Our customers load castings of up to 400 kg into presses and machining cells, today with a hoist and two people.
We want a floor-standing six-axis industrial robot arm for this work, 300 a year.

1. Payload 400 kg, its centre of gravity up to 350 mm in front of the tool flange and 200 mm off the flange's axis.
2. At least 2.6 m from the swing axis to the wrist's centre, all the way round the robot.
3. At least 85°/s on the three main axes, 70°/s on wrist roll and bend, and 150°/s at the flange. The wrist bends at least 100° either way.
4. With the wrist straight, wrist and forearm enter a press opening 400 mm square, 1 m deep.
5. Repeatability ±0.2 mm.
6. Grippers have the ISO 9409-1-200 face with six M12 screws.
7. It stands on existing floor plates. From their centre, eight M24 threads lie at (±345, ±225) and (±225, ±345) mm, and two 20 mm pins at (320, 320) and (−320, −320) mm.
8. Mass at most 2,840 kg, for existing floors and lifting gear.
9. Supply 400 V three-phase, on average 7 kW over a working cycle.
10. The gripper needs air at 6 bar through a 12 mm tube, and 17 signal cores at 24 V, brought up to the elbow.
11. The hall is dry, but the wrist meets coolant and scale: IP67 there.
12. Each main axis has a mechanical end stop that halts the loaded arm from full speed.
13. A worn wrist is exchanged on site, without opening the rest of the arm.
14. Parts and assembly cost at most €55,000 a robot.

The designer's answer:

**What 400 kg asks of each joint**

1. The payload weighs 3,924 N. The flange lies 260 mm ahead of the wrist's centre, so the load's lever there is √(610² + 200²) = 642 mm. Bend and roll hold 2.5 kN m, and the flange axis 3,924 × 0.2 = 0.8 kN m.
2. I take a 1,050 mm lower arm, a forearm of 1,605 mm set 250 mm above the elbow, and a shoulder 400 mm ahead of the swing axis. At 61° of lean the reach is 400 + 1,050 sin 61° + √(1,605² + 250²) = 2,943 mm.

**Keeping the elbow's drive off the elbow**

3. With its drive at the elbow, the forearm would hang 3,924 N × 2.27 m = 8.9 kN m of payload alone on a reducer rated for 5.39. The motor and reducer would also add 105 kg to the lower arm's end. Instead, both drives face each other at the shoulder. One turns the lower arm; the other turns a 500 mm crank that moves the forearm through a parallel rear link.
4. The crank's tail carries a counterweight. With the load at the brief's limit, the forearm drive holds an estimated 5.2 kN m. Empty, it holds 4.7 the other way.
5. A parallelogram loses its lever as it folds or stretches. At 160° between the arms, 500 × sin 20° = 171 mm is left. The controller therefore keeps this angle between 29° and 160°. The link then pulls with an estimated 68 kN at rest, which a 23024 roller bearing on the crank's journal hands straight to the lower arm.

**A spring for the lower arm, a weight for the forearm**

6. Payload, forearm and wrist (together about 1,000 kg) ask 1,000 × 9.81 × 0.918 = 9.0 kN m of the lower arm. Its own weight makes that about 10.
7. A second weight 1.12 m from the shoulder would need 5,100 / (9.81 × 1.12 × sin 61°) = 530 kg to take half. A spring balancer weighs about 120 kg without its bracket, so the mass limit decides for it.
8. Three nested coils give 126 N/mm together. At full reach they press with 24.5 kN at a lever of 210 mm, or 5.1 kN m. The drive keeps 4.9 of its rated 5.39. The springs are squeezed whichever way the arm leans.
9. The counterweight is 16 steel plates of 50 mm, about 34 kg each. The foundry pours no wall over 60 mm, which rules out solid castings. Plasma-cut plate needs no pattern or feeding.

**Motors and reducers**

10. Two motor sizes serve six axes, which keeps purchasing cheap. All run at up to 3,000 rpm and have brakes.

| Axis | Ratio | Speed | Motor × ratio, rated | Reducer, rated / peak |
|---|---|---|---|---|
| Swing | 174 | 102°/s | 6.1 kN m | 4.9 / 12.25 kN m |
| Lower arm, forearm | 185 | 97°/s | 6.5 | 5.39 / 13.5 |
| Roll / bend | 222 / 220 | 80°/s | 3.6 / 3.5 | 3.14 / 7.84 |
| Flange | 104 | 172°/s | 1.7 | 1.37 / 3.43 |

The reducers are the limit everywhere, so the drivers cap the peaks. The payload tilts the swing bearings with 3,924 × (2.943 + 0.642) = 14.1 kN m. They bear 34.3. The tilt from the arms and from acceleration comes on top, and is to be worked out before release.

**A wrist that passes the press opening**

11. The wrist is 346 mm wide. A 188 mm long motor on its bend axis would make that about 530, which fails the opening. All three wrist motors therefore sit behind the elbow and drive two tubes (60 and 40 mm) and a 20 mm bar, one inside another.
12. At the flange reducer's peak the bar carries 3,430 / 52 = 66 N m. That is 94 MPa at its 15.3 mm relief groove. Even half as much again for the notch makes 141, and quenched and tempered 42CrMo4 bears about 330 in reversed torsion.
13. Unsupported, the 1.89 m bar would whirl at about 680 rpm, and it must turn at 1,500. Acetal bushes at mid-length steady the bar and the middle tube. Half the span lifts the bar's limit to about 4 × 680 = 2,700 rpm.
14. The three front splines plug into funnelled sockets. Twelve M12 screws release the whole wrist.
15. Lip seals, O-rings and a gasketed side cover close the wrist.

**Stopping at the ends**

16. A fixed swing stop would meet the turret's dog near 172° and lose part of the circle. The stop therefore slides 69 mm either way between centring springs, and then meets a mild steel cup. A full-speed overrun at full reach, with the load at the brief's limit, brings about 12.6 kJ: ½ × 400 × (3.55 × 1.78)² = 8.0 for the payload and an estimated 4.6 for the arms. A 4 mm wall would fold at an estimated 145 kN over 77 mm and take only 11. The cup's wall is therefore 5 mm. Its folding force grows with thickness to the power of 1.5, to about 145 × 1.25^1.5 × √(43/44) = 200 kN, and takes 200 × 0.077 = 15.4 kJ. The extra fifth covers the estimates and the spinning motor and gears. The dog is 40 mm high and the wall behind the cup 42 mm thick, so they bend with about 220 and 200 MPa; at 30 and 36 mm it would be 290 and 280, and common ductile iron yields near 250. The sliding stop bends with about 620 MPa, so it is quenched and tempered after rough milling, to a yield of at least 800. A crushed cup is replaced with its spring.
17. The lower arm and forearm meet urethane buffers. These are compact, but suit only teaching speed. Before release, crush cups like the swing's must back them at every end, sized for the loaded arm's full-speed energy, which is still to be worked out; they may cost about ten degrees of travel, but even at 51° of lean the arm reaches 2.84 m.

**Lines through the joints**

18. Power, signals and air rise through an 86 mm bore on the swing axis. They pass the hollow lower arm in grommets, with a free loop at the shoulder. The gripper's two lines end at outlets on the elbow housing, and the forearm takes none of the robot's own cables into the press.

**Making 300 a year**

- Eleven structural pieces are sand-cast in ductile iron, mostly with 1.5° draft and 3 mm of machining stock. Welded arms would need fixtures and stress relief for every piece.
- The gear case is sand-cast in A356. Its motor plate is 6061.
- Pins, hubs and sleeves are turned, and their bearing seats ground.
- Motors, reducers, bearings, mitre gears and ground gear rims are bought. 300 robots don't fill a gear grinder.
- Sheet brackets are laser-cut. The two hoods are moulded in ABS.
- Most pinned joints have one round dowel and one diamond pin, so a small error in hole distance doesn't jam them.

**Assembly and service**

1. Press the guard tube into the base. Bolt on the turret with its swing reducer, and fit the swing motor.
2. Hoist lower arm, crank and balancer in together. Slide in the shoulder reducers and motors from both sides.
3. Bolt on the balancer's bracket, then remove the jack screw that has held the springs.
4. Fit rear link, elbow housing, gear case and forearm.
5. Push in the three shafts from behind, outermost first. Fit the motor plate and motors.
6. Plug in the wrist; add bend housing, bend reducer, flange reducer and flange.
7. Hang the counterweights, lay the harness, fit the swing stop and close the covers.
8. Grease through nipples and plugs. Set zero with pins in the reamed homing holes.

**Check against the brief**

1. Payload: not shown yet, even for holding still. The forearm drive has only about 4% of its rating left at the worst offset, and the lower arm's about 9%, both on estimated masses. Both torques are to be worked out again from weighed parts, and continuous work there is to be tested.
2. Reach: met, 2,943 mm; swing ±180°.
3. Speeds: met, 97, 80 and 172°/s at the slowest axis of each group. Bend: met, ±115°.
4. Opening: met, about 346 by 303 mm at most over the 1.6 m from the flange's face back to the elbow housing, but with the forearm's axis about 30 mm beside the opening's middle, as the wrist reaches 203 mm out on one side.
5. Repeatability: to be tested.
6. Tool face: met, six M12 threads on a 200 mm circle.
7. Floor plate: met, with eight holes for M24 at (±345, ±225) and (±225, ±345) mm and two 20 mm pin holes at (320, 320) and (−320, −320).
8. Mass: missed. The estimate is 3,035 kg, 7% over. The counterweight, about 540 kg, is the price of a modest forearm drive. To shed the 195 kg before release, a gas spring on the crank must replace most of the plates, at a higher cost; coils for the crank's long swing would weigh too much. Its mass and force, the drive's torque in every pose and the brake's hold after a loss of gas are to be worked out.
9. Supply: 400 V met; average power to be tested on a real cycle.
10. Air and signals: met, with a 12 mm tube for 6 bar and 17 cores at 24 V up to the elbow.
11. IP67: to be tested.
12. End stops: missed on lower arm and forearm, whose buffers suit teaching speed only. On the swing met by calculation, as the cup takes 15.4 kJ and an overrun brings about 12.6; the cup is to be tested. The model still has only urethane buffers on the lower arm and forearm, and all 16 counterweight plates with no gas spring.
13. Wrist exchange: met, by twelve screws and three plug-in splines.
14. Cost: not costed. Parts and assembly hours must be priced against the €55,000 before release. Plate counterweights, two motor sizes, shared reducers and bought gear rims serve it.

Another weak spot is the balancer springs. Two of the three have an estimated 2 to 4% in hand against fatigue, even shot-peened, so their life is to be tested.

design.py (build123d, millimetres) builds the pieces and their assembly, and ends with product, the parts list, where each made piece names the folder of its shop programs. Its other words: bodies: what moves as one, the first standing still; joins: how the copies of a body hold; joints: a tree, each at 0 in the pose drawn; stops: copies that meet at the end of a range; loops: pins that close a linkage; couples: gears, screws, belts and cables; followers: pushed along until they touch; springs: their two ends; cables: drawn only; order: each copy with the way it comes from, and how far; show: about six seconds of the product at work; stands: false if it is held, hung or bolted down; mounted: what a wall, door or bench holds; pushed: stays until it is moved on; yearly: how many are made in a year; spec: the ratings, loads, sizes and flows of such a product; drives: what moves each axis; tools: tool points with their payload. Part 1 of 5:

FILE: design.py
"""Six-axis handling robot for 400 kg, with parallel link, counterweight and spring balancer."""

import functools
import math
from bisect import bisect
from itertools import accumulate
from typing import NamedTuple

from build123d import *


# ---------------------------------------------------------------- axes and pose
SHOULDER_X, SHOULDER_Z = 400, 900
LOWER_ARM, CRANK, ELBOW_RISE, FOREARM, WRIST = 1050, 500, 250, 1605, 260
LEAN, PITCH = 37.5, 37.5  # lower arm forward of upright, forearm below level
ELBOW_ANGLE = 90 + LEAN - PITCH  # between the two arms
LEAN_RANGE, RISE_RANGE, ELBOW_RANGE = (-55, 61), (-113, 18), (29, 160)
FULL_SWING_LEAN = ELBOW_RANGE[1] - 90 - RISE_RANGE[1]  # at this lean, elbow and crank both go from end to end

# ---------------------------------------------------------------- shop sizes
DRAFT, STOCK, LEAD_IN, ROOT = 1.5, 3, 1, 1.5
TIGHT, SLIDING = 0.03, 0.02  # a bearing's interference where it is pressed, and its play where it floats
PILOT_PLAY = 0.2  # on a milled pilot; it also lets a reducer settle in line before its screws are tightened
PITCHES = {3: 0.5, 4: 0.7, 5: 0.8, 6: 1, 8: 1.25, 10: 1.5, 12: 1.75, 16: 2, 20: 2.5, 24: 3}
CLEAR = {3: 3.4, 4: 4.5, 5: 5.5, 6: 6.6, 8: 9, 10: 11, 12: 13.5, 16: 17.5, 20: 22, 24: 26}
HEAD = {3: 5.5, 4: 7, 5: 8.5, 6: 10, 8: 13, 10: 16, 12: 18, 16: 24, 20: 30}  # ISO 4762
SINK = {5: 10, 6: 11, 8: 15, 10: 18, 12: 20, 16: 26, 20: 33, 24: 48}
SOCKET = {3: 2.5, 4: 3, 5: 4, 6: 5, 8: 6, 10: 8, 12: 10, 16: 14, 20: 17}
X, Y, Z = Vector(1, 0, 0), Vector(0, 1, 0), Vector(0, 0, 1)

SHOULDER = Pos(SHOULDER_X, 0, SHOULDER_Z)
ON_LOWER = SHOULDER * Rot(0, LEAN, 0)
ON_CRANK = SHOULDER * Rot(0, PITCH, 0)
ON_LINK = Pos((ON_CRANK * Pos(-CRANK, 0, 0)).position) * Rot(0, LEAN, 0)
ON_ELBOW = Pos((ON_LOWER * Pos(0, 0, LOWER_ARM)).position) * Rot(0, PITCH, 0)
ON_FOREARM = ON_ELBOW * Pos(0, 0, ELBOW_RISE)
ON_WRIST = ON_FOREARM * Pos(FOREARM, 0, 0)


# ================================================================ features
def frame(at, way):
    """A plane at a point, with its z along way."""
    return Plane(at, Y if abs(way.X) > 0.9 else X, way)


def polar(radius, angle):
    return radius * math.cos(math.radians(angle)), radius * math.sin(math.radians(angle))


def around(at, way, circle, angles, first=0):
    """Points on a bolt circle: so many at even steps, or at the angles listed."""
    if isinstance(angles, int):
        angles = [360 * k / angles for k in range(angles)]
    return [frame(at, way).from_local_coords(polar(circle / 2, first + a)) for a in angles]


def runs(corners):
    """A closed outline as (start, end, arc centre or None). A corner's third figure is its radius, or its chamfer if negative."""
    turns = []
    for before, corner, after in zip([corners[-1], *corners], corners, [*corners[1:], corners[0]]):
        here, size = Vector(*corner[:2]), corner[2] if len(corner) > 2 else 0
        back, on = ((Vector(*p[:2]) - here).normalized() for p in (before, after))
        half = math.radians(back.get_angle(on)) / 2
        leg = size / math.tan(half) if size > 0 else -size
        centre = here + (back + on).normalized() * (size / math.sin(half)) if size > 0 else None
        turns.append((here + back * leg, here + on * leg, centre))
    steps = [step for turn, following in zip(turns, [*turns[1:], turns[0]]) for step in (turn, (turn[1], following[0], None))]
    return [(a, b, centre) for a, b, centre in steps if (b - a).length > 1e-6]


def outline(corners, plane=Plane.XY):
    """The sketch inside an outline."""
    with BuildSketch(plane) as sketch:
        with BuildLine():
            for a, b, centre in runs(corners):
                if centre is None:
                    Line(a, b)
                else:
                    ThreePointArc(a, centre + ((a + b) / 2 - centre).normalized() * (a - centre).length, b)
        make_face()
    return sketch.sketch


def oblong(x0, y0, x1, y1, radius=0):
    return [(x0, y0, radius), (x1, y0, radius), (x1, y1, radius), (x0, y1, radius)]


def turned(profile, at=(0, 0, 0), way=Z):
    """A profile of (radius, height) revolved about way."""
    plane = frame(at, way)
    with BuildPart(mode=Mode.PRIVATE) as body:
        revolve(outline(profile, Plane(at, plane.x_dir, -plane.y_dir)), Axis(at, way))
    return body.part


def sleeve(bore, outside, z0, z1, edge=0):
    """The profile of a ring or, without a bore, a disc; its edges chamfered."""
    inner = -edge if bore else 0
    return [(bore / 2, z0, inner), (outside / 2, z0, -edge), (outside / 2, z1, -edge), (bore / 2, z1, inner)]


def pad(corners, plane, way, height, edge=0, draft=DRAFT):
    """An outline drawn out along way with draft, its far edge rounded."""
    with BuildPart(mode=Mode.PRIVATE) as body:
        face = outline(corners, plane).face()
        extrude(face if face.normal_at().dot(way) > 0 else -face, height, taper=draft)
        if edge:
            fillet(body.faces().sort_by(Axis((0, 0, 0), way))[-1].edges(), edge)
    return body.part


def slab(corners, near, far, edge=0, draft=DRAFT):
    """A side outline (x, z) drawn out both ways from the parting at y = 0."""
    with BuildPart(mode=Mode.PRIVATE) as body:
        add([pad(corners, Plane.XZ, -Y, near, edge, draft), pad(corners, Plane.XZ, Y, far, edge, draft)])
    return body.part


def across(corners, y0, y1):
    """A side outline (x, z) from y0 to y1, without draft."""
    return pad(corners, Plane.XZ.offset(-y0), Y, y1 - y0, draft=0)


def barrel(x, z, radius, y0, y1, edge=0):
    """A round boss along y, widest at the parting."""
    lean = math.tan(math.radians(DRAFT))
    waist = [(radius, 0)] * (y0 < 0 < y1)
    return turned([(0, y0), (radius - lean * abs(y0), y0, edge), *waist, (radius - lean * abs(y1), y1, edge), (0, y1)], (x, 0, z), Y)


def section(z, x0, x1, near, far, fullness):
    """A link's rounded section at height z. Fullness 2 is an ellipse, 6 nearly square; both halves lean in from the parting."""
    middle, half, edges = (x0 + x1) / 2, (x1 - x0) / 2, []
    for high in (far, -near):
        lean = math.tan(math.radians(DRAFT)) * abs(high)
        turns = [k * math.pi / 400 for k in range(401)]
        rise = [abs(math.sin(t)) ** (2 / fullness) if 0 < k < 400 else 0 for k, t in enumerate(turns)]
        fine = [Vector(middle + (half - lean * r) * math.copysign(abs(math.cos(t)) ** (2 / fullness), math.cos(t)), high * r, z) for t, r in zip(turns, rise)]
        run = [0, *accumulate((b - a).length for a, b in zip(fine, fine[1:]))]
        spots = [(bisect(run, s := run[-1] * k / 16) - 1, s) for k in range(1, 16)]
        points = [fine[0], *(fine[i] + (fine[i + 1] - fine[i]) * ((s - run[i]) / (run[i + 1] - run[i])) for i, s in spots), fine[-1]]
        ways = [Vector(-lean, way * high, 0).normalized() * (run[-1] / 16) for way in (1, -1)]
        edges.append(Edge.make_spline(points, ways, parameters=list(range(17)), scale=False))
    return Wire(edges)


def lofted(rows, wall=0, count=14):
    """A smooth body along z through rows of (z, x0, x1, near, far, fullness); with a wall, the room inside it."""
    rates = [[(v - u) / (b[0] - a[0]) for u, v in zip(a, b)] for a, b in zip(rows, rows[1:])]
    slopes = [rates[0], *([2 * p * q / (p + q) if p * q > 0 else 0 for p, q in zip(a, b)] for a, b in zip(rates, rates[1:])), rates[-1]]
    wires = []
    for i in range(count):
        z = rows[0][0] + (rows[-1][0] - rows[0][0]) * i / (count - 1)
        k = min(bisect([row[0] for row in rows], z), len(rows) - 1) - 1
        h = rows[k + 1][0] - rows[k][0]
        t = (z - rows[k][0]) / h
        row = [(1 + 2 * t) * (1 - t) ** 2 * a + t * (1 - t) ** 2 * h * p + t * t * (3 - 2 * t) * b + t * t * (t - 1) * h * q for a, b, p, q in zip(rows[k], rows[k + 1], slopes[k], slopes[k + 1])]
        wires.append(section(z, row[1] + wall, row[2] - wall, row[3] - wall, row[4] - wall, row[5]))
    return Solid.make_loft(wires)


class Holes(NamedTuple):
    """Like holes in a face that looks along way. kind: "through", "blind", "tap", "tap through", "ream" or "ream through".
    sink: a counterbore's depth; duct: how deep the drill goes, if not as usual."""

    way: Vector
    spots: list
    d: float
    depth: float
    kind: str = "through"
    sink: float = 0
    screw: int = 0
    fine: float = 0
    duct: float = 0

    @property
    def pitch(self):
        return self.fine or PITCHES.get(self.d, 0)

    @property
    def sink_d(self):
        return SINK[self.screw] if self.sink else 0

    @property
    def drill(self):
        if "ream" in self.kind:
            return self.d - (0.2 if self.d <= 13 else 0.5)
        return round(self.d - self.pitch + 0.01, 1) if "tap" in self.kind else self.d

    @property
    def drilled(self):
        return self.duct or self.depth + {"tap": 3 * self.pitch, "ream": 2}.get(self.kind, 0)

    def cutters(self):
        r, core = self.d / 2, self.drill / 2
        mouth = [(0, STOCK), (r, STOCK)]
        if self.sink:
            mouth = [(0, 40), (self.sink_d / 2, 40), (self.sink_d / 2, -self.sink), (r, -self.sink)]
        if "ream" in self.kind:
            mouth = [(0, 0.5), (r + 1, 0.5), (r, -0.5)]
        if "through" in self.kind:
            floor = [(r, -self.depth - 1), (0, -self.depth - 1)]
        else:
            floor = [(r, -self.depth), *[(core, -self.depth), (core, -self.drilled)] * (core < r), (0, -self.drilled - 0.6 * core)]
        tool = turned(mouth + floor)
        return [frame(spot, self.way) * tool for spot in self.spots]

    def heads(self, lift=0):
        """Where screws stand whose heads bear lift above the face."""
        return [frame(Vector(spot) + self.way * (lift - self.sink), self.way).location for spot in self.spots]

    def threads(self):
        return [{"male": False, "d": self.d, "pitch": self.pitch, "from": list(Vector(s) - self.way * self.sink), "to": list(Vector(s) - self.way * self.depth)} for s in self.spots if "tap" in self.kind]


def clearance(way, spots, screw, depth, sink=0):
    return Holes(way, spots, CLEAR[screw], depth, "through", sink, screw)


class Bore(NamedTuple):
    """A round recess, depth deep under a point, or a faced ring if depth is 0. boss: a spigot left standing in it, with a root radius; fit: a seat with a lead-in."""

    way: Vector
    at: tuple
    d: float
    depth: float = 0
    fit: bool = False
    boss: float = 0
    over: float = 12
    root: float = 0

    def cutters(self):
        r, inner = self.d / 2, self.boss / 2
        if self.boss:
            top = [(r, self.over), (0, self.over), (0, 0), (inner, 0, -LEAD_IN)] if self.over else [(r, 0.5), (inner - LEAD_IN - 0.5, 0.5), (inner, -LEAD_IN)]
            profile = [(inner, -self.depth, self.root), (r, -self.depth), *top]
        elif self.fit:
            profile = [(0, -self.depth), (r, -self.depth), (r, -LEAD_IN), (r + LEAD_IN + 0.5, 0.5), (0, 0.5)]
        else:
            profile = [(0, -self.depth), (r, -self.depth), (r, self.over), (0, self.over)]
        return [turned(profile, self.at, self.way)]


class Flat(NamedTuple):
    """A faced pad, length by width about a point."""

    way: Vector
    at: tuple
    length: float
    width: float
    over: float = 12

    @property
    def outline(self):
        return oblong(-self.length / 2, -self.width / 2, self.length / 2, self.width / 2)

    @property
    def corners(self):
        return [frame(self.at, self.way).from_local_coords(corner[:2]) for corner in self.outline]

    def cutters(self):
        return [pad(self.outline, frame(self.at, self.way), self.way, self.over, draft=0)]


class Pocket(NamedTuple):
    """A milled pocket with round corners, length by width and depth deep under a point."""

    way: Vector
    at: tuple
    length: float
    width: float
    depth: float
    corner: float = 10

    def cutters(self):
        plan = oblong(-self.length / 2, -self.width / 2, self.length / 2, self.width / 2, self.corner)
        return [pad(plan, frame(self.at, self.way).offset(-self.depth), self.way, self.depth + 1, draft=0)]

    def cast(self):
        """Its room in the raw casting."""
        plan = oblong(STOCK - self.length / 2, STOCK - self.width / 2, self.length / 2 - STOCK, self.width / 2 - STOCK, self.corner)
        return pad(plan, frame(self.at, self.way).offset(STOCK + 1), -self.way, self.depth + 1, 2)


class BackFace(NamedTuple):
    """The back of a flange whose front looks along way, faced between two diameters."""

    way: Vector
    at: tuple
    inner: float
    outer: float
    width: float = 6

    def cutters(self):
        return [turned(sleeve(self.inner, self.outer, -self.width, 0), self.at, self.way)]


def grease_port(at, way, depth):
    return Holes(way, at, 10, depth, "tap through", fine=1)


def datum(way, at, d, through=0):
    """A reamed homing hole. With its axis at zero, a pin or gauge enters it and its partner across the joint."""
    return Holes(way, [at], d, through, "ream through") if through else Holes(way, [at], d, d, "ream", duct=d + 0.6)


GROMMET_SEAT, GROMMET_L, GROMMET_ROOM = 60, 30, 76


def eyelet(at, way, below, above):
    """The cored hole for a grommet, with room for its rims at both ends."""
    seat, room = GROMMET_SEAT / 2, GROMMET_ROOM / 2
    return turned([(0, -below), (room, -below), (room, 0), (seat, 0), (seat, GROMMET_L), (room, GROMMET_L), (room, GROMMET_L + above), (0, GROMMET_L + above)], at, way)


def machine(features):
    """Takes holes, bores and flats off the part in hand."""
    for feature in features:
        add(feature.cutters(), mode=Mode.SUBTRACT, clean=False)


def blend(part, radius, where=lambda at: True):
    """Fillets the edges in which the last feature met the rest."""
    fillet([edge for edge in part.edges(Select.NEW) if where(edge @ 0.5)], radius)


# ================================================================ base
FOOT, FOOT_H, BASE_PARTING, BASE_TOP, BASE_CEILING = 770, 42, 25, 140, 110
LEDGE = 6  # clamps bear on a ledge this far under a machined face
ANCHOR_ROW, ANCHOR_STEP = 690, 450  # hole pattern
TOWER_BACK, TOWER_FRONT, TOWER_TOP, TOWER_W, DUCT_TOP, DUCT_END = -506, -372, 362, 320, 206, -264
DOG_R, DOG_Z0, DOG_Z1, DOG_HALF = 430, 315, 355, 40
GUARD_TUBE_D = 100
SWING_CARRIER_PCD, SWING_CARRIER_PILOT = 300, 240
BOX_FACE, BOX_TOP = -531, 300
MOUTH_HALF, MOUTH_Z0, MOUTH_Z1, MOUTH_RIM = 126, 58, 272, 14  # the connector box's opening
STOP_X0, STOP_X1, STOP_FLOOR, TONGUE_HALF, STOP_TRAVEL = -490, -386, 291, 14, 69  # the swing stop's track
CUP_X, CUP_Z, CUP_D, CUP_WALL, CUP_L, CUP_FLOOR = -458, 331, 48, 5, 125, 10
STOP_END, EAR_WALL = TONGUE_HALF + STOP_TRAVEL + CUP_L, 42
EAR_BACK, EAR_FRONT, EAR_HALF, EAR_ROOT_Z, EAR_TIP_Z = -520, -420, STOP_END + EAR_WALL, 200, 262  # the track runs out into an ear on each side of the tower
SWITCH_X, SWITCH_SINK, GREASE_R, GREASE_ANGLE = -440, 7, 100, 240
SWING_DATUM_X, SLING_AT = -305, 275
CORNERS = [(sx, sy) for sx in (-1, 1) for sy in (-1, 1)]
ANCHORS = [(sx * a / 2, sy * b / 2, FOOT_H) for sx, sy in CORNERS for a, b in ((ANCHOR_ROW, ANCHOR_STEP), (ANCHOR_STEP, ANCHOR_ROW))]
ANCHOR_HOLES = clearance(Z, ANCHORS, 24, FOOT_H, sink=2)
SWING_CARRIER_HOLES = clearance(-Z, around((0, 0, BASE_CEILING), -Z, SWING_CARRIER_PCD, 12, 15), 20, BASE_TOP - BASE_CEILING)
BOX_TAPS = Holes(-X, [(BOX_FACE, s * (MOUTH_HALF + MOUTH_RIM), z) for s in (-1, 0, 1) for z in (MOUTH_Z0 - MOUTH_RIM, (MOUTH_Z0 + MOUTH_Z1) / 2, MOUTH_Z1 + MOUTH_RIM) if s or not MOUTH_Z0 < z < MOUTH_Z1], 6, 14, "tap")
EARTH_BOSS = Vector(-493, 0, 78)
EARTH_TAP = Holes(-X, [EARTH_BOSS], 6, 13, "tap")
STOP_POCKET = Pocket(Z, ((STOP_X0 + STOP_X1) / 2, 0, TOWER_TOP), STOP_X1 - STOP_X0, 2 * STOP_END, TOWER_TOP - STOP_FLOOR, 12)
SWITCH_PLATE_TAPS = Holes(Z, [(x, s * (STOP_END + EAR_WALL / 2), TOWER_TOP) for s in (-1, 1) for x in (-486, -438)], 8, 16, "tap")
CUP_HOLES = [clearance(Y * s, [(CUP_X, s * EAR_HALF, CUP_Z)], 8, EAR_WALL) for s in (-1, 1)]
SWITCH_SEAT = Bore(Z, (SWITCH_X, 0, STOP_FLOOR - SWITCH_SINK), 36, over=SWITCH_SINK + 1)
SWITCH_TAP = Holes(Z, [SWITCH_SEAT.at], 18, STOP_FLOOR - SWITCH_SINK - MOUTH_Z1, "tap through", fine=1)
# Fresh grease enters under the swing reducer, rises through it, and leaves by the plugs in its case and in the turret's deck
SWING_INLET = grease_port([(*polar(GREASE_R, GREASE_ANGLE), BASE_CEILING)], -Z, BASE_TOP - 8 - BASE_CEILING)
# Four M24 threads take swivel eyes or a fork frame. The whole robot is lifted by these only, folded, with the slings tied in at the turret
SLING_TAPS = Holes(-Z, [(sx * SLING_AT, sy * SLING_AT, 0) for sx, sy in CORNERS], 24, FOOT_H, "tap through")
BASE_DATUM = datum(Z, (SWING_DATUM_X, 0, DUCT_TOP + 6), 12)
BASE_CUTS = [
    Flat(-Z, (0, 0, 0), FOOT + 10, FOOT + 10),
    Bore(-Z, (0, 0, BASE_CEILING), 350),
    SWING_CARRIER_HOLES, SLING_TAPS, SWING_INLET,
    Holes(-Z, [(s * 320, s * 320, 0) for s in (-1, 1)], 20, 25, "ream"),
    Bore(Z, (0, 0, BASE_TOP), 430),
    Bore(Z, (0, 0, BASE_TOP), SWING_CARRIER_PILOT + PILOT_PLAY, 8, fit=True),
    Bore(Z, (0, 0, BASE_TOP - 8), GUARD_TUBE_D, BASE_TOP - 8 - BASE_CEILING + 2, fit=True),
    Flat(Z, ((EAR_BACK + EAR_FRONT) / 2, 0, TOWER_TOP), EAR_FRONT - EAR_BACK + 10, 2 * EAR_HALF + 10),
    ANCHOR_HOLES, *[Bore(Z, (x, y, FOOT_H - ANCHOR_HOLES.sink), SINK[24]) for x, y, _ in SLING_TAPS.spots],
    SWITCH_SEAT, STOP_POCKET, SWITCH_TAP, SWITCH_PLATE_TAPS, BASE_DATUM,
    Flat(-X, (BOX_FACE, 0, 165), TOWER_W + 10, 290),
    Bore(-X, EARTH_BOSS, SINK[20]), BOX_TAPS, EARTH_TAP,
]


@functools.cache
def base_skin():
    parting, foot = Plane.XY.offset(BASE_PARTING), oblong(-FOOT / 2, -FOOT / 2, FOOT / 2, FOOT / 2, 45)
    notch, sole = -DOG_R - 10, FOOT / 2 - LEDGE
    with BuildPart(mode=Mode.PRIVATE) as tower:
        add(pad(oblong(BOX_FACE - 16, -TOWER_W / 2, -150, TOWER_W / 2, 8), parting, Z, TOWER_TOP + STOCK - BASE_PARTING, draft=1))
        steps = [(notch - 2, 400), (notch, DOG_Z0 - 8, 6), (TOWER_FRONT - 3, DOG_Z0 - 8, 10), (TOWER_FRONT, DUCT_TOP, 14), (DUCT_END - 3, DUCT_TOP, 14), (DUCT_END, 100), (-100, 100), (-100, 400)]
        add([across(steps, -200, 200), across(oblong(-580, 0, BOX_FACE - STOCK, 400), -200, 200)], mode=Mode.SUBTRACT)
        blend(tower, 8, lambda at: at.X > TOWER_BACK and at.Z < DOG_Z0)
        ear = [(TOWER_W / 2 - 10, EAR_ROOT_Z), (EAR_HALF, EAR_TIP_Z, 20), (EAR_HALF, TOWER_TOP + STOCK)]
        add(pad([*ear, *((-y, *rest) for y, *rest in reversed(ear))], Plane.YZ.offset(EAR_BACK), X, EAR_FRONT - EAR_BACK, draft=0))
        add(across([(-580, BOX_TOP), (TOWER_BACK - 2, BOX_TOP, 8), (TOWER_BACK + 1, 400), (-580, 400)], -EAR_HALF - 10, EAR_HALF + 10), mode=Mode.SUBTRACT)
        add(STOP_POCKET.cast(), mode=Mode.SUBTRACT)
        add(turned([(0, DUCT_TOP - 5), (18, DUCT_TOP - 5), (16, DUCT_TOP + 6, 3), (0, DUCT_TOP + 6)], (SWING_DATUM_X, 0, 0)))
    with BuildPart(mode=Mode.PRIVATE) as skin:
        add([pad(foot, parting, Z, FOOT_H - BASE_PARTING, 6), pad(foot, parting, -Z, BASE_PARTING - LEDGE)])
        add(pad(oblong(-sole, -sole, sole, sole, 70), parting, -Z, BASE_PARTING + STOCK))
        add(turned([(0, 30), (345, 30), (345, FOOT_H), (320, FOOT_H, 16), (284, BASE_TOP - 4, 24), (208, BASE_TOP - 4, 4), (204, BASE_TOP + STOCK), (0, BASE_TOP + STOCK)]))
        add(tower.part)
    return skin.part


@functools.cache
def base_rooms():
    """Ribbed hollow under the cone, and the cable way through the tower with its earthing boss."""
    ceiling = BASE_CEILING - STOCK
    with BuildPart(mode=Mode.PRIVATE) as room:
        add(turned([(0, -60), (262, -60), (266, BASE_PARTING), (236, ceiling, 18), (47, ceiling, 4), (44, 200), (0, 200)]))
        for angle in (0, 65, 130, -65, -130):
            add(Rot(0, 0, angle) * pad(oblong(190, -14, 320, 14, 8), Plane.XY.offset(ceiling + 2), -Z, 80), mode=Mode.SUBTRACT)
        way = [(-580, MOUTH_Z0), (-510, MOUTH_Z0, 4), (-510, 46, 6), (-200, 46), (-200, 100), (-286, 100, 10), (-286, 186, 10), (-394, 186, 14), (-394, MOUTH_Z1, 10), (-580, MOUTH_Z1)]
        add(across(way, -MOUTH_HALF, MOUTH_HALF))
        add(pad(oblong(-14, -40, 14, 14, 13), frame(EARTH_BOSS - X * STOCK, X), X, 30, draft=0), mode=Mode.SUBTRACT)
    return [room.part]


def make_base():
    with BuildPart() as base:
        add(base_skin())
        add(base_rooms(), mode=Mode.SUBTRACT)
        machine([*BASE_CUTS, *CUP_HOLES])
    return base.part


# The swing stop slides across the tower between two centring springs, so that S can pass 180 degrees either way. The turret's dog pushes its tongue 54 mm by then;
# at 181 its foot has left the overrun switch, and at 182 it meets a crush cup. When S turns back, the springs bring it over the switch again
STOP_H, STOP_FOOT_H, STOP_FOOT_HALF, STOP_PLAY, STOP_SEAT_D, STOP_SEAT = TOWER_TOP - STOP_FLOOR - 1, 12, 62, 0.5, 35, 4
STOP_FOOT, STOP_TONGUE = (oblong(STOP_X0 + STOP_PLAY, -half, STOP_X1 - STOP_PLAY, half, 3) for half in (STOP_FOOT_HALF, TONGUE_HALF))
STOP_SEATS = [Bore(Y * s, (CUP_X, s * TONGUE_HALF, CUP_Z - STOP_FLOOR), STOP_SEAT_D, STOP_SEAT) for s in (-1, 1)]


def make_swing_stop():
    with BuildPart() as stop:
        extrude(outline(STOP_FOOT), STOP_FOOT_H)
        extrude(outline(STOP_TONGUE), STOP_H)
        machine(STOP_SEATS)
    return stop.part


# ================================================================ turret
TURRET_Z, SKIRT_D, DECK_Z, SKIRT_FLOOR = 265, 650, 412, 307
RING_D, CHEEK_IN, CHEEK_OUT, RECESS_D, REDUCER_SEAT_Y, HUB_Y = 420, 240, 360, 384, 290, 200
PEDESTAL = [(300, -70, 270, 225, 225, 2.2), (370, 50, 308, 268, 268, 2.6), (470, 145, 362, 318, 318, 3.7), (570, 188, 415, 342, 342, 5),
            (700, 220, 496, 352, 352, 6), (790, 218, 560, 352, 352, 6), (880, 208, 594, 352, 352, 6)]
PEDESTAL_WALL, MOTOR_BOSS = 36, [(296, -110, 110, 106, 106, 2.2), (400, -118, 106, 108, 108, 3), (480, -110, 103, 104, 104, 4.5), (553, -104, 102, 102, 102, 7)]
CHANNEL = [(-120, 610), (330, 610, 150), (470, 670, 150), (640, 800), (660, 1200), (120, 1200)]
CHEEK_WINDOW = [(268, 680, 12), (272, 590, 60), (322, 505, 30), (385, 600, 60), (398, 670, 12)]
SWING_MODULE, SWING_PINION_TEETH, SWING_WHEEL_TEETH = 3, 24, 110
SWING_MOTOR_ANGLE = 245
SWING_MOTOR_AT = polar(SWING_MODULE * (SWING_PINION_TEETH + SWING_WHEEL_TEETH) / 2, SWING_MOTOR_ANGLE)
SWING_MOTOR_Z, BIG_PILOT, BIG_PCD = 550, 114.3, 200
SWING_CASE_PCD, SWING_CASE_PILOT, SLEEVE_BEARING_Z, GUARD_SEAL_Z = 468, 344, 356, 402
SHOULDER_BODY, SHOULDER_PCD, SHOULDER_PILOT, SHOULDER_OUT_PCD = 310, 342, 150, 210
BRACKET_Y, BRACKET_BOLTS = CHEEK_OUT, [(205, 495), (315, 495), (372, 580), (400, 648), (260, 648), (232, 572)]
BRACKET_PAD = [(165, 460, 25), (340, 460, 25), (420, 596, 25), (440, 680, 25), (232, 680, 25)]
PINION_BEARING_Z, DECK_PORT_Z = TURRET_Z + 9, DECK_Z - 10
BASE_TRUNKS = {30: (-4, -18), 16: (-12, 22), 12: (18, 22), 8: (29, 0)}  # each line's diameter and its place in the guard tube
STAND_AT, STAND_Z, STAND_BOLTS = (74, -186), 430, [(57, -178), (83, -178)]
LUG_R, PIN_NOTCH = 210, 58  # with the lower arm upright, the balancer's pin and its screw pass a notch in the far cheek's ring
TURRET_EYELET, L_DATUM = Vector(325, 44, 604), (52, 245)
# Buffers on a ridge under the lower arm's hub stop L 2 degrees past each end; two on the guard meet the crank's horn just past U's upper end
RIDGE_X0, RIDGE_X1, RIDGE_Y, RIDGE_TOP, GUARD_PAD_X, GUARD_PAD_Z = 370, 415, 120, 704, -258, 470
RIDGE_TAP = Holes(-X, [(RIDGE_X0, RIDGE_Y + 36, RIDGE_TOP - 26)], 10, RIDGE_X1 - RIDGE_X0, "tap through")
GUARD_TAPS = Holes(-X, [(GUARD_PAD_X, s * 45, GUARD_PAD_Z) for s in (-1, 1)], 10, 18, "tap")
TURRET_JIG = [RIDGE_TAP, GUARD_TAPS]
SWING_CASE_TAPS = Holes(-Z, around((0, 0, TURRET_Z), -Z, SWING_CASE_PCD, 16, 11.25 - SWING_MOTOR_ANGLE), 16, 28, "tap")
SWING_MOTOR_TAPS = Holes(Z, around((*SWING_MOTOR_AT, SWING_MOTOR_Z), Z, BIG_PCD, 4, 45), 12, 24, "tap")
STAND_TAPS = Holes(Z, [(x, y, STAND_Z) for x, y in STAND_BOLTS], 8, 14, "tap")
BRACKET_TAPS = Holes(Y, [(x, BRACKET_Y, z) for x, z in BRACKET_BOLTS], 20, 32, "tap")
BRACKET_PINS = Holes(Y, [(260, BRACKET_Y, 495), (330, BRACKET_Y, 648)], 20, 26, "ream")
DECK_PORTS = Holes(Z, [(-120, 30, DECK_PORT_Z), (-60, 190, DECK_PORT_Z)], 10, 20, "tap through", fine=1)  # grease outlets
SHOULDER_TAPS = {s: Holes(Y * s, around((SHOULDER_X, s * REDUCER_SEAT_Y, SHOULDER_Z), Y * s, SHOULDER_PCD, 16, 11.25), 12, 24, "tap") for s in (-1, 1)}
TURRET_CUTS = [
    Bore(-Z, (0, 0, TURRET_Z), SKIRT_D + 10),
    Bore(-Z, (0, 0, TURRET_Z), SWING_CASE_PILOT + PILOT_PLAY, SKIRT_FLOOR - TURRET_Z + 2, fit=True),
    Bore(-Z, (*SWING_MOTOR_AT, TURRET_Z), 42 - TIGHT / 2, PINION_BEARING_Z + 12 - TURRET_Z, fit=True),
    Bore(-Z, (*SWING_MOTOR_AT, TURRET_Z), 36, 50),
    Bore(-Z, (0, 0, SLEEVE_BEARING_Z), 190),
    Bore(-Z, (0, 0, SLEEVE_BEARING_Z), 150 + SLIDING, 17, fit=True),
    SWING_CASE_TAPS, datum(-Z, (SWING_DATUM_X, 0, TURRET_Z), 12, 70),
    Bore(Z, (*SWING_MOTOR_AT, SWING_MOTOR_Z), 290),
    Bore(Z, (*SWING_MOTOR_AT, SWING_MOTOR_Z), BIG_PILOT + PILOT_PLAY, 22, fit=True),
    Bore(Z, (0, 0, GUARD_SEAL_Z + 12), 156, over=150),
    Bore(Z, (0, 0, GUARD_SEAL_Z + 12), 120, 12, fit=True),
    Bore(Z, (*STAND_AT, STAND_Z), 92),
    *[Bore(Z, spot, 20) for spot in DECK_PORTS.spots],
    SWING_MOTOR_TAPS, STAND_TAPS, DECK_PORTS,
    *[cut for s in (-1, 1) for cut in (
        Bore(Y * s, (SHOULDER_X, s * REDUCER_SEAT_Y, SHOULDER_Z), RECESS_D - 9),
        Bore(Y * s, (SHOULDER_X, s * REDUCER_SEAT_Y, SHOULDER_Z), SHOULDER_BODY + PILOT_PLAY, 24, fit=True),
        SHOULDER_TAPS[s])],
    Flat(Y, (302, BRACKET_Y, 570), 290, 236),
    BRACKET_TAPS, BRACKET_PINS,
    datum(-Y, (SHOULDER_X + L_DATUM[0], 25 - CHEEK_OUT, SHOULDER_Z + L_DATUM[1]), 12, CHEEK_OUT - 25 - CHEEK_IN),
]


def deck():
    rim, hub = SKIRT_D / 2, GUARD_SEAL_Z + 12 + STOCK
    return turned([(0, TURRET_Z - STOCK), (rim - 14, TURRET_Z - STOCK), (rim - 6, TURRET_Z + LEDGE), (rim, TURRET_Z + LEDGE + 2), (rim, 298, 12), (300, 322, 40), (268, DECK_Z - 10, 30), (77, DECK_Z - 4, 3), (74, hub), (0, hub)])


@functools.cache
def turret_skin():
    with BuildPart(mode=Mode.PRIVATE) as guard:
        add(turned([(232, 370), (258, 370), (258, 470, 120), (263, 540, 80), (260, 592, 10), (234, 592, 10)]))
        add(across(oblong(-300, 300, -150, 700), -100, 124), mode=Mode.INTERSECT)
        add(across([(-228, 380), (200, 380), (200, 560), (-228, 588)], 98, 124))  # rib to the far cheek
        add([barrel(92, 474, 30, 90, 130), pad(oblong(-82, 566, 82, 620, 12), Plane.YZ.offset(-300), X, 100, draft=0)], mode=Mode.SUBTRACT)
        add(across(oblong(GUARD_PAD_X, GUARD_PAD_Z - 32, GUARD_PAD_X + 22, GUARD_PAD_Z + 32, 4), -76, 76))
    with BuildPart(mode=Mode.PRIVATE) as skin:
        add(deck())
        add(lofted(PEDESTAL))
        add(Pos(*SWING_MOTOR_AT) * lofted(MOTOR_BOSS, count=8))
        add(turned([(0, -CHEEK_OUT), (RING_D / 2 - 2, -CHEEK_OUT, 5), (RING_D / 2 + 6, 0), (RING_D / 2 - 2, CHEEK_OUT, 5), (0, CHEEK_OUT)], (SHOULDER_X, 0, SHOULDER_Z), Y))
        blend(skin, 20)
        add(pad([(412, 1090), (492, 1080), (492, 1170, 14), (412, 1170, 14)], Plane.XZ, -Y, CHEEK_OUT - 25, 4, 1))  # zeroing block
        add(pad(BRACKET_PAD, Plane.XZ.offset(30 - CHEEK_IN), Y, BRACKET_Y + STOCK - CHEEK_IN + 30))
        add(slab([(270, 292), (345, 296, 30), (372, DOG_Z0, 20), (DOG_R, DOG_Z0, 10), (DOG_R, DOG_Z1, 10), (345, DOG_Z1, 40), (270, 385)], DOG_HALF, DOG_HALF, 6))
        blend(skin, 12)
        add(guard.part)
        add(turned([(0, 380), (45, 380), (43, STAND_Z + STOCK), (0, STAND_Z + STOCK)], (*STAND_AT, 0)))
        add(pad(oblong(-110, -110, 110, 110, 30), frame((*SWING_MOTOR_AT, SWING_MOTOR_Z + STOCK), Z), -Z, 56, 8))  # the motor seat's lip
        add(barrel(-238, 378, 58, -185, -90, 14))  # lug on the skirt
        add(pad(oblong(205, 468, 300, 496, 13), Plane.XZ.offset(CHEEK_IN + 50), -Y, 42, 8))  # ledge under the cheek's window
        add(slab(oblong(SWING_DATUM_X - 14, 295, SWING_DATUM_X + 25, TURRET_Z + 70, 4), 14, 14, 3))
    return skin.part


@functools.cache
def turret_rooms():
    """The gap between the cheeks with both reducer bores; the pin's notch, the gear chamber and the hollow pedestal."""
    shoulder, recess, seat = (SHOULDER_X, 0, SHOULDER_Z), RECESS_D / 2, SHOULDER_BODY / 2
    with BuildPart(mode=Mode.PRIVATE) as channel:
        add([slab(corners, CHEEK_IN, CHEEK_IN, 20) for corners in (CHANNEL, oblong(462, 600, 600, 740, 26))])
        add(across(oblong(RIDGE_X1 - 8, RIDGE_TOP - 55, 500, 740, 4), RIDGE_Y + 6, RIDGE_Y + 66))
        add([across(oblong(RIDGE_X0, 590, RIDGE_X1, RIDGE_TOP, 5), RIDGE_Y, CHEEK_IN + 10), turned(sleeve(0, GROMMET_ROOM + 28, -10, GROMMET_L), TURRET_EYELET)], mode=Mode.SUBTRACT)
        for s in (-1, 1):
            add(turned([(0, 200), (seat + 4, 200), (seat + 4, 262), (seat - STOCK, 270), (seat - STOCK, REDUCER_SEAT_Y + STOCK), (recess + 1, REDUCER_SEAT_Y + STOCK, 4), (recess + 2, CHEEK_OUT + 4),
                        (recess - 4, CHEEK_OUT + 60), (0, CHEEK_OUT + 60)], shoulder, Y * s))
        pin, half = SHOULDER_X - LUG_R, PIN_NOTCH / 2
        add(pad(oblong(pin - PIN_NOTCH, SHOULDER_Z - half, pin + half, SHOULDER_Z + half, half - 1), Plane.XZ.offset(20 - CHEEK_IN), Y, CHEEK_OUT - CHEEK_IN + 30, draft=1))
    with BuildPart(mode=Mode.PRIVATE) as chamber:
        mouth, hub = SWING_CASE_PILOT / 2 - STOCK, SLEEVE_BEARING_Z - STOCK
        add(turned([(0, 220), (mouth - 6, 220), (mouth, 250), (mouth, SKIRT_FLOOR), (276, SKIRT_FLOOR, 12), (252, DECK_Z - 30, 16), (96, DECK_Z - 26, 10), (92, hub), (72, hub), (72, hub + 16), (66, hub + 16),
                    (66, GUARD_SEAL_Z - 10, 4), (56, GUARD_SEAL_Z - 8), (56, DECK_Z + 30), (0, DECK_Z + 34)]))
        add(turned([(0, SKIRT_FLOOR + 1), (46, SKIRT_FLOOR + 1, 4), (72, 400, 30), (72, 495, 10), (53, 520, 10), (53, 590), (0, 592)], (*SWING_MOTOR_AT, 0)))
    with BuildPart(mode=Mode.PRIVATE) as hollow:
        inside = CHEEK_IN + 22
        add(lofted(PEDESTAL, PEDESTAL_WALL))
        add([across([(100, 390), (520, 390), (560, 740), (400, 660, 260), (100, 760)], -400, 400)], mode=Mode.INTERSECT)
        add([across([(90, 582), (330, 582, 150), (470, 645, 150), (570, 750), (570, 800), (90, 800)], -inside, inside), turned([(0, 380), (282, 380), (270, DECK_Z + 2, 16), (0, DECK_Z + 2)])], mode=Mode.SUBTRACT)
        add(pad(CHEEK_WINDOW, Plane.XZ.offset(CHEEK_IN + 30), -Y, 140))
        add(slab(oblong(100, 452, 240, 556, 25), 150, 70, 15))
        add(eyelet(TURRET_EYELET, Z, 40, 20))
    return [channel.part, chamber.part, hollow.part]


def make_turret():
    with BuildPart() as turret:
        add(turret_skin())
        for room in turret_rooms():
            add(room, mode=Mode.SUBTRACT)
        machine([*TURRET_CUTS, *TURRET_JIG])
    return turret.part


# ================================================================ pivots
class Pivot(NamedTuple):
    """A pin in a fork, with two tapered roller bearings and two lip seals in the eye. The lips look outward, so that fresh grease drives the old out."""

    bore: int
    outside: int
    width: int
    land: int
    seal: int
    eye: int
    fork: int
    flange: int
    pcd: int
    screw: int

    @property
    def seat(self):
        return self.width + self.seal + 1

    def eye_cuts(self, x, z, y=0):
        faces = [(Y * s, (x, y + s * self.eye, z)) for s in (-1, 1)]
        return [cut for way, at in faces for cut in (Bore(way, at, self.outside * 1.8), Bore(way, at, self.outside - TIGHT, self.seat, fit=True), Bore(way, at, self.outside - 8, self.eye + 1))]

    def taps(self, x, z):
        return Holes(Y, around((x, self.fork - PIN_FLANGE, z), Y, self.pcd, 4, 45), 8, self.fork - PIN_FLANGE - self.eye - FORK_PLAY, "tap through")

    def fork_cuts(self, x, z):
        return [Bore(Y, (x, self.fork, z), self.flange + 1, PIN_FLANGE), Bore(Y, (x, self.fork - PIN_FLANGE, z), self.land, 2 * self.fork - PIN_FLANGE + 0.5, fit=True), self.taps(x, z)]


PIN_FLANGE, FORK_PLAY, SHIM, NIPPLE_SINK = 16, 5, 2, 14
ELBOW_PIVOT = Pivot(70, 110, 25, 85, 10, 83, 135, 128, 106, 20)  # 32014
LINK_PIVOT = Pivot(50, 80, 20, 62, 7, 35, 75, 104, 82, 16)  # 32010

# ================================================================ lower arm
HUB_R, HUB_NEAR = 190, 122
BEAM = [(60, -70, 168, 112, 186, 4.5), (260, -63, 170, 116, 172, 4.5), (450, -62, 171, 112, 140, 4.2), (660, -62, 170, 102, 110, 4),
        (820, -61, 146, 90, 92, 4), (960, -62, 108, 80, 80, 4), (1040, -62, 84, 76, 76, 4)]
BEAM_WALL, HEAD_R = 32, 94
BALANCER_Y, EYE_BEARING_W = 212, 25
LUG_Y0, LUG_Y1, LUG_PIN, LUG_FLOOR, LUG_COLLAR = 126, 190, 35, 165, BALANCER_Y - EYE_BEARING_W / 2
LUG_OUTLINE, STOP_TOOTH = [(-150, -32), (-150, 95), (-LUG_R - 52, 30, 45), (-243, -92, 10)], [(150, -34), (225, -72, 8), (234, -30, 20), (165, 60)]  # each meets a buffer on the turret
# Roller bearing 23024 on the crank's journal stands beside the link's plane. It hands the link's pull, 68 kN at rest and 95 kN at U's peak, straight
# to the lower arm, which pushes the other way, so that the reducers' main bearings see little of it
SUPPORT_BORE, SUPPORT_D, SUPPORT_W, SUPPORT_Y, WEB_Y0, WEB_Y1 = 120, 180, 46, -58, -62, -10
# Its inner ring is shrunk on and clamped by a plate on the journal's end, which stops short of the ring's face; its outer ring floats
JOURNAL_TIGHT, JOURNAL_BORE, JOURNAL_END = 0.08, 72, SUPPORT_Y + SUPPORT_W - 0.5
GROUPS_OF_FOUR = [g + a for g in (0, 120, 240) for a in (-33, -11, 11, 33)]
HUB_TAPS = {s: Holes(Y * s, around((0, s * HUB_Y, 0), Y * s, SHOULDER_OUT_PCD, GROUPS_OF_FOUR), 16, 28, "tap") for s in (-1, 1)}
ROOT_EYELET, ARM_OUTLET, U_DATUM = Vector(20, 44, HUB_R - GROMMET_L), Vector(45, 68, 800), 78
LOWER_ARM_CUTS = [
    Bore(Y, (0, HUB_Y, 0), 320),
    Bore(Y, (0, HUB_Y, 0), SHOULDER_PILOT + PILOT_PLAY, 8, fit=True),
    HUB_TAPS[1],
    Bore(Y, (-LUG_R, LUG_COLLAR, 0), 90, LUG_COLLAR - LUG_Y1, boss=46),
    Bore(Y, (-LUG_R, LUG_COLLAR, 0), LUG_PIN, LUG_COLLAR - LUG_FLOOR, fit=True),
    Holes(Y, [(-LUG_R, LUG_FLOOR, 0)], 12, 27, "tap"),
    Bore(-Y, (0, WEB_Y0, 0), SUPPORT_D + 44),
    Bore(-Y, (0, WEB_Y0, 0), SUPPORT_D + SLIDING, WEB_Y1 - WEB_Y0 + 0.5, fit=True),
    *ELBOW_PIVOT.eye_cuts(0, LOWER_ARM),
    datum(-Y, (L_DATUM[0], -HUB_NEAR, L_DATUM[1]), 12), datum(-Y, (0, -ELBOW_PIVOT.eye, LOWER_ARM + U_DATUM), 12),
]


@functools.cache
def lower_arm_skin():
    with BuildPart(mode=Mode.PRIVATE) as skin:
        add(turned([(0, -HUB_NEAR), (HUB_R - 3, -HUB_NEAR, 14), (HUB_R, 0), (HUB_R - 5, HUB_Y - 13, 14), (152, HUB_Y - 13, 4), (148, HUB_Y + STOCK), (0, HUB_Y + STOCK)], way=Y))
        add(lofted(BEAM))
        blend(skin, 30)
        add(barrel(0, LOWER_ARM, HEAD_R, -ELBOW_PIVOT.eye - STOCK, ELBOW_PIVOT.eye + STOCK, 6))
        blend(skin, 30)
        add(pad(LUG_OUTLINE, Plane.XZ.offset(-LUG_Y0), Y, LUG_Y1 - LUG_Y0 - 9, 3))
        blend(skin, 6)
        add([barrel(-LUG_R, 0, 38, LUG_Y0 + 20, LUG_Y1 + STOCK), barrel(-LUG_R, 0, 32, LUG_Y0 + 20, LUG_COLLAR + STOCK)])
        add(pad(STOP_TOOTH, Plane.XZ, Y, LUG_Y1 - 9, 3, 1))
        add(pad(oblong(-20, 220, 80, 305, 25), Plane.XZ.offset(95), -Y, HUB_NEAR - 95, 5))  # the homing hole's boss
        add(barrel(ARM_OUTLET.X, ARM_OUTLET.Z, GROMMET_ROOM / 2 + 12, ARM_OUTLET.Y, ARM_OUTLET.Y + GROMMET_L, 4))
    return skin.part


@functools.cache
def lower_arm_rooms():
    """The hub's hollow on both sides of its web, and the beam's. The harness enters by a slot under the hub and leaves near the elbow."""
    rim, seat = HUB_R - GROMMET_L, SUPPORT_D / 2 - STOCK
    with BuildPart(mode=Mode.PRIVATE) as hollow:
        add(lofted(BEAM, BEAM_WALL))
        add(across(oblong(-100, 100, 200, LOWER_ARM - HEAD_R + 10), -200, 200), mode=Mode.INTERSECT)
        add([barrel(0, 0, HUB_R, -200, 200), turned(sleeve(0, GROMMET_ROOM + 20, -10, GROMMET_L), ROOT_EYELET)], mode=Mode.SUBTRACT)
        add(turned([(0, -180), (rim - 2, -180), (rim, -HUB_NEAR), (rim - 2, WEB_Y0 + STOCK, 12), (seat + 24, WEB_Y0 + STOCK), (seat + 20, WEB_Y0 - STOCK), (seat, WEB_Y0 - STOCK), (seat, WEB_Y1), (rim, WEB_Y1, 12),
                    (rim - 2, HUB_Y - 42, 14), (66, HUB_Y - 42, 8), (63, 260), (0, 260)], way=Y))
        add(slab([(-120, 10), (120, -40), (215, -130, 20), (130, -250, 60), (-160, -250, 60), (-250, 20, 20)], -WEB_Y1 - 2, 90, 8))
        add([eyelet(ROOT_EYELET, Z, 40, 20), eyelet(ARM_OUTLET, Y, 30, 60)])
        add(slab(oblong(-260, -90, -176, 90, 10), 36, 36))  # room for the link at the widest stretch
    return [hollow.part, barrel(0, LOWER_ARM, 47, -140, 140)]


def make_lower_arm():
    with BuildPart() as arm:
        add(lower_arm_skin())
        add(lower_arm_rooms(), mode=Mode.SUBTRACT)
        machine(LOWER_ARM_CUTS)
    return arm.part


# ================================================================ crank, counterweights and rear link
CRANK_HUB_IN = HUB_NEAR + 8
# Each counterweight is solid through. The foundry pours no wall over 60, so it is a pack of steel plates on two tie rods
PACK_PLATE_T, PACK_PLATES, WEIGHT_EDGE, WEIGHT_BOLTS, WEIGHT_WELL = 50, 8, 12, [(-1235, -34), (-1117, 11)], SINK[20]

GRIPPED_PLATES, WEIGHT_HOLE, WEIGHT_DOWELS, WEIGHT_EYE_Z = 5, 22, [(-1170, -56), (-1020, -18)], -50
WEIGHT_TIES, TIE_HOLE, TIE_SINK, TIE_LENGTH = [(-1255, 45), (-975, -120)], 12.5, 16, 370
WEIGHT_SEAT = [(-1245, 78, 25), (-1279, 38, 25), (-1264, -155, 25), (-1110, -124, 90), (-915, -144, 22), (-995, 38, 40)]
WEIGHT = [(-1288, -210, 18), (-1315, 52, 20), (-1265, 98, 20), (-1000, 50, 18), (-904, -163, 18), (-977, -187, 40), (-1116, -148, 90)]
CRANK_ARM = [(-190, 22), (-300, 22, 200), (-450, 68, 200), (-610, 116, 120), (-802, 54, 200), (-928, 22, 40), (-1002, 52, 40), (-1248, 90, 25), (-1290, 42, 25), (-1273, -165, 25), (-1110, -135, 90),
             (-950, -165, 30), (-850, -150, 14), (-848, -216, 16), (-792, -236, 22), (-735, -92, 70), (-625, -42, 90), (-480, -76, 200), (-390, -118, 200), (-289, -136, 200), (-170, -140)]
CRANK_NOSE = [(-110, 140), (-196, 58, 80), (-236, 40, 30), (-292, -62, 40), (-262, -140, 40), (-180, -188, 40), (-20, -178)]
# The link bends the nose one way at the tightest fold and the other way at the widest stretch, so its root is solid and sweeps into the hub
NOSE_ROOT, NOSE_POCKET = 40, 90
WEIGHT_TAPS = {s: Holes(Y * s, [(x, s * LINK_PIVOT.fork, z) for x, z in WEIGHT_BOLTS], 20, 34, "tap") for s in (-1, 1)}
WEIGHT_PINS = {s: Holes(Y * s, [(x, s * LINK_PIVOT.fork, z) for x, z in WEIGHT_DOWELS], 16, 21, "ream") for s in (-1, 1)}
JOURNAL_TAPS = Holes(Y, around((0, JOURNAL_END, 0), Y, (SUPPORT_BORE + JOURNAL_BORE) / 2, 6), 10, 22, "tap")
CRANK_CUTS = [
    Bore(-Y, (0, -HUB_Y, 0), 320),
    Bore(-Y, (0, -HUB_Y, 0), SHOULDER_PILOT + PILOT_PLAY, 8, fit=True),
    HUB_TAPS[-1],
    Bore(Y, (0, JOURNAL_END, 0), SUPPORT_BORE + 46, JOURNAL_END - SUPPORT_Y, boss=SUPPORT_BORE + JOURNAL_TIGHT, root=ROOT), JOURNAL_TAPS,
    *LINK_PIVOT.fork_cuts(-CRANK, 0),
    *[cut for s in (-1, 1) for cut in (Flat(Y * s, (-1085, s * LINK_PIVOT.fork, -40), 440, 300), WEIGHT_TAPS[s], WEIGHT_PINS[s])],
]


@functools.cache
def crank_skin():
    half = LINK_PIVOT.fork
    with BuildPart(mode=Mode.PRIVATE) as skin:
        add(pad(CRANK_ARM, Plane.XZ, -Y, half - 3, 9))
        add(pad(CRANK_NOSE, Plane.XZ, -Y, HUB_Y - 12, 14))
        blend(skin, 12, lambda at: at.Y < -1)
        add(pad(CRANK_ARM, Plane.XZ, Y, half - 3, 9))
        add(slab(WEIGHT_SEAT, half + STOCK, half + STOCK))
        add(barrel(-CRANK, 0, 76, -half, half, 4))
        add(turned([(0, -HUB_Y - STOCK), (148, -HUB_Y - STOCK), (152, -HUB_Y + 6, 4), (HUB_R - 5, -HUB_Y + 6, 14), (HUB_R, 0), (0, 0)], way=Y))
        blend(skin, 12)
    return skin.part


@functools.cache
def crank_rooms():
    """Room for the lower arm's hub round the hollow journal, and the slot for the link, which runs on under the arm as a channel.
    Link and lower arm stay clear of the crank while the elbow's buffer gives."""
    seat, end, slot = SUPPORT_BORE / 2 + STOCK, JOURNAL_END + STOCK, LINK_PIVOT.eye + FORK_PLAY
    hub = turned([(0, -260), (60, -260), (63, -HUB_Y + 20, 30), (JOURNAL_BORE / 2, -90, 60), (JOURNAL_BORE / 2, end), (seat, end), (seat, SUPPORT_Y + STOCK), (seat + 7, SUPPORT_Y + STOCK), (seat + 22, -CRANK_HUB_IN - 14, 20),
                  (HUB_R + 12, -CRANK_HUB_IN, NOSE_ROOT), (HUB_R + 16, 0), (HUB_R + 13, 110), (0, 110)], way=Y)
    channel = slab([(-330, 150), (-330, 40, 20), (-400, -20, 30), (-300, -30, 20), (-290, -220), (-700, -220), (-760, -110, 20), (-900, -110, 25), (-900, -25, 25), (-755, -5, 12), (-880, 50, 20), (-880, 180)], slot, slot, 8)
    with BuildPart(mode=Mode.PRIVATE) as rooms:
        add([hub, channel, barrel(-CRANK, 0, LINK_PIVOT.land / 2 - 2, -120, 120)])
        add(slab([(-720, -280), (-720, -60), (-930, -25, 14), (-1010, 16, 30), (-1253, 50, 14), (-1240, -280)], 14, 14, 6))
        add(slab([(-150, 10), (-222, -8, 15), (-256, -68, 20), (-234, -118, 20), (-150, -140)], NOSE_POCKET, 36, 10))
        add(slab(oblong(-310, 24, -120, 130, 48), 120, 50, NOSE_ROOT))
        add(turned([(0, -HUB_NEAR), (93, -HUB_NEAR, 2 * NOSE_ROOT), (96, 0), (95, 36), (0, 36)], (-38, 0, -185), Y))  # the nose's lower lip ends blunt
    return [rooms.part]


def make_crank():
    with BuildPart() as crank:
        add(crank_skin())
        add(crank_rooms(), mode=Mode.SUBTRACT)
        machine(CRANK_CUTS)
    return crank.part


def plate_holes(side, spots, d, depth=PACK_PLATE_T, kind="through", **more):
    """Holes in one face of a counterweight's plate, which lies about y = 0."""
    return Holes(Y * side, [(x, side * PACK_PLATE_T / 2, z) for x, z in spots], d, depth, kind, **more)


def weight_eye():
    """The thread for a lifting eye, in the rear edge of a pack's first and last plate. It is hung on while the crank stands upright."""
    low, high = (Vector(x, 0, z) for x, z, _ in WEIGHT[:2])
    return Holes((high - low).cross(Y).normalized(), [low + (high - low) * ((WEIGHT_EYE_Z - low.Z) / (high.Z - low.Z))], 12, 24, "tap")


def weight_cuts(side):
    return [plate_holes(-side, WEIGHT_BOLTS, WEIGHT_WELL), plate_holes(-side, WEIGHT_TIES, 12, 28, "tap"), weight_eye()]


PACK_PLATE_CUTS, WELL_PLATE_CUTS = ([plate_holes(1, WEIGHT_BOLTS, d), plate_holes(1, WEIGHT_TIES, TIE_HOLE)] for d in (WEIGHT_HOLE, WEIGHT_WELL))
# The seat plate is counterbored in both faces for the tie nuts and their socket, and serves either side.
TIE_SINKS = {side: plate_holes(side, WEIGHT_TIES, TIE_HOLE, depth, sink=TIE_SINK, screw=20) for side, depth in ((-1, TIE_SINK), (1, PACK_PLATE_T))}
SEAT_PLATE_CUTS = [PACK_PLATE_CUTS[0], *TIE_SINKS.values(), plate_holes(1, WEIGHT_DOWELS, 16, kind="ream through"), weight_eye()]


def weight_plate(cuts, outer_side=0):
    with BuildPart() as plate:
        extrude(outline(WEIGHT, Plane.XZ), PACK_PLATE_T / 2, both=True)
        if outer_side:
            fillet(plate.faces().sort_by(Axis((0, 0, 0), Y * outer_side))[-1].edges(), WEIGHT_EDGE)
        machine(cuts)
    return plate.part


def make_counterweight_seat_plate():
    return weight_plate(SEAT_PLATE_CUTS)


def make_counterweight_plate():
    return weight_plate(PACK_PLATE_CUTS)


def make_counterweight_well_plate():
    """Beyond the plates that they grip, the screws' heads lie in wells."""
    return weight_plate(WELL_PLATE_CUTS)


def make_near_counterweight():
    return weight_plate(weight_cuts(-1), -1)


def make_far_counterweight():
    return weight_plate(weight_cuts(1), 1)


LINK_EYE_R, LINK_BAR = 62, [(-50, -10), (-88, 105, 300), (-106, 287, 600), (-101, 1010, 90), (-45, 1085), (40, 1030), (-20, 945, 90), (-24, 320, 500), (-4, 170, 300), (42, 30)]
LINK_BLEND = 25  # between the bar and its eyes, inside the forks
LINK_CUTS = [cut for z in (0, LOWER_ARM) for cut in LINK_PIVOT.eye_cuts(0, z)]


@functools.cache
def link_skin():
    half = LINK_PIVOT.eye + STOCK
    with BuildPart(mode=Mode.PRIVATE) as skin:
        add(slab(LINK_BAR, 29, 29, 12, 3))
        add([barrel(0, z, LINK_EYE_R, -2 * half, 2 * half) for z in (0, LOWER_ARM)])
        blend(skin, LINK_BLEND)
        add(across(oblong(-200, -200, 200, LOWER_ARM + 200), -half, half), mode=Mode.INTERSECT)
    return skin.part


def link_rooms():
    return [barrel(0, z, 33, -80, 80) for z in (0, LOWER_ARM)]


def make_rear_link():
    with BuildPart() as link:
        add(link_skin())
        add(link_rooms(), mode=Mode.SUBTRACT)
        machine(LINK_CUTS)
    return link.part


# ================================================================ elbow housing, gear case and forearm tube
HOUSING_BACK, HOUSING_FRONT, HOUSING_SQUARE, BARREL_D = -350, 250, 216, 254
TUBE_PILOT, CASE_PILOT, EYEBOLT_X, EYEBOLT_Z = 150, 160, (-18, 148), ELBOW_RISE + 108
TUBE_BOLTS = [(sy * a, sz * b) for sy, sz in CORNERS for a, b in ((76, 92), (92, 76))]
TUBE_DOWELS = [(s * 92, 0) for s in (-1, 1)]
ELBOW_FORK, FORK_STEP = [(-292, 128, 16), (-292, 6, 30), (-96, -22, 25), (-40, -22), (-40, 134)], 12
ELBOW_CHEEK = [(-95, 133, 11), (-95, -22, 40), (-66, -96, 70), (60, -96, 90), (196, 66, 30), (208, 140, 16)]
FACET_AT, FACET_TURN, FACET_TILT, FACET = (80, 50), -40, 11, [(0, 0), (110, -70), (110, 70)]
ELBOW_TAIL = [(-200, 150), (-330, 150, 10), (-345, 108, 20), (-572, 108, 30), (-596, -20, 70), (-530, -84, 70), (-422, -54, 200), (-290, -20, 300), (-200, -18)]
CABLE_HOLE, CABLE_HOLE_D, TRUNKS = (-366, 50), 58, {18: 11, 12: -11}  # each trunk's diameter and its place in the hole
ELBOW_BOX_TAPS = Holes(-Y, [(x, -LINK_PIVOT.fork, z) for x, z in ((-420, 85), (-312, 82), (-312, 16))], 5, 11, "tap")
CASE_TAPS = Holes(-X, around((HOUSING_BACK, 0, ELBOW_RISE), -X, 186, 8, 22.5), 10, 18, "tap")
TUBE_TAPS = Holes(X, [(HOUSING_FRONT, y, ELBOW_RISE + z) for y, z in TUBE_BOLTS], 12, 24, "tap")
TUBE_PINS = Holes(X, [(HOUSING_FRONT, y, ELBOW_RISE + z) for y, z in TUBE_DOWELS], 12, 13, "ream")
EYEBOLT_TAPS = Holes(Z, [(x, 0, EYEBOLT_Z) for x in EYEBOLT_X], 12, 29, "tap through")  # they lift the forearm alone
OUTLET_TAPS = Holes(Y, [(s * 36, HOUSING_SQUARE / 2, ELBOW_RISE - 5) for s in (-1, 1)], 6, 12, "tap")
BUFFER_AT, BUFFER_L = (178, 0, 93), 50  # it meets the lower arm just past the tightest fold
BUFFER_TAP = Holes(-Z, [BUFFER_AT], 8, 14, "tap")
STRETCH_TAP = BUFFER_TAP._replace(spots=[(-281, 0, -14)])  # its buffer meets the lower arm just past the widest stretch
BLOCK_TAPS = Holes(-Y, [(CABLE_HOLE[0] + s * 42, -LINK_PIVOT.fork, CABLE_HOLE[1]) for s in (-1, 1)], 5, 10, "tap")
ELBOW_CUTS = [
    *ELBOW_PIVOT.fork_cuts(0, 0), *LINK_PIVOT.fork_cuts(-CRANK, 0),
    ELBOW_BOX_TAPS, BLOCK_TAPS, OUTLET_TAPS,
    datum(-Y, (0, -ELBOW_PIVOT.fork, U_DATUM), 12, ELBOW_PIVOT.fork - ELBOW_PIVOT.eye - FORK_PLAY),
    Bore(Y, (CABLE_HOLE[0], LINK_PIVOT.fork, CABLE_HOLE[1]), GROMMET_SEAT, 21, fit=True),
    Bore(-X, (HOUSING_BACK, 0, ELBOW_RISE), BARREL_D + 6),
    Bore(-X, (HOUSING_BACK, 0, ELBOW_RISE), CASE_PILOT, 12, fit=True), CASE_TAPS,
    Bore(X, (HOUSING_FRONT, 0, ELBOW_RISE), 290),
    Bore(X, (HOUSING_FRONT, 0, ELBOW_RISE), TUBE_PILOT, 14, fit=True), TUBE_TAPS, TUBE_PINS,
    Bore(-Z, BUFFER_AT, 48, over=30), BUFFER_TAP, Bore(-Z, STRETCH_TAP.spots[0], 48), STRETCH_TAP,
    *[Bore(Z, (x, 0, EYEBOLT_Z), 36) for x in EYEBOLT_X], EYEBOLT_TAPS,
]


def squared(x0, x1, z=0):
    """The forearm's rounded square between two stations, with draft from the parting."""
    half = HOUSING_SQUARE / 2
    lean = half * math.tan(math.radians(DRAFT))
    corners = [(0, z - half - lean), (half, z - half, 40), (half, z + half, 40), (0, z + half + lean), (-half, z + half, 40), (-half, z - half, 40)]
    return pad(corners, Plane.YZ.offset(x0), X, x1 - x0, draft=0)


def facet(side):
    """The ramp that falls to a fork cheek's front edge."""
    along = Vector(*polar(1, FACET_TURN)).rotate(Axis.X, 90)
    out, down = polar(1, FACET_TILT)
    normal = Y * side * out + along * down
    return pad(FACET, Plane((FACET_AT[0], side * ELBOW_PIVOT.fork, FACET_AT[1]), along * out - Y * side * down, normal), normal, 30, draft=-20)
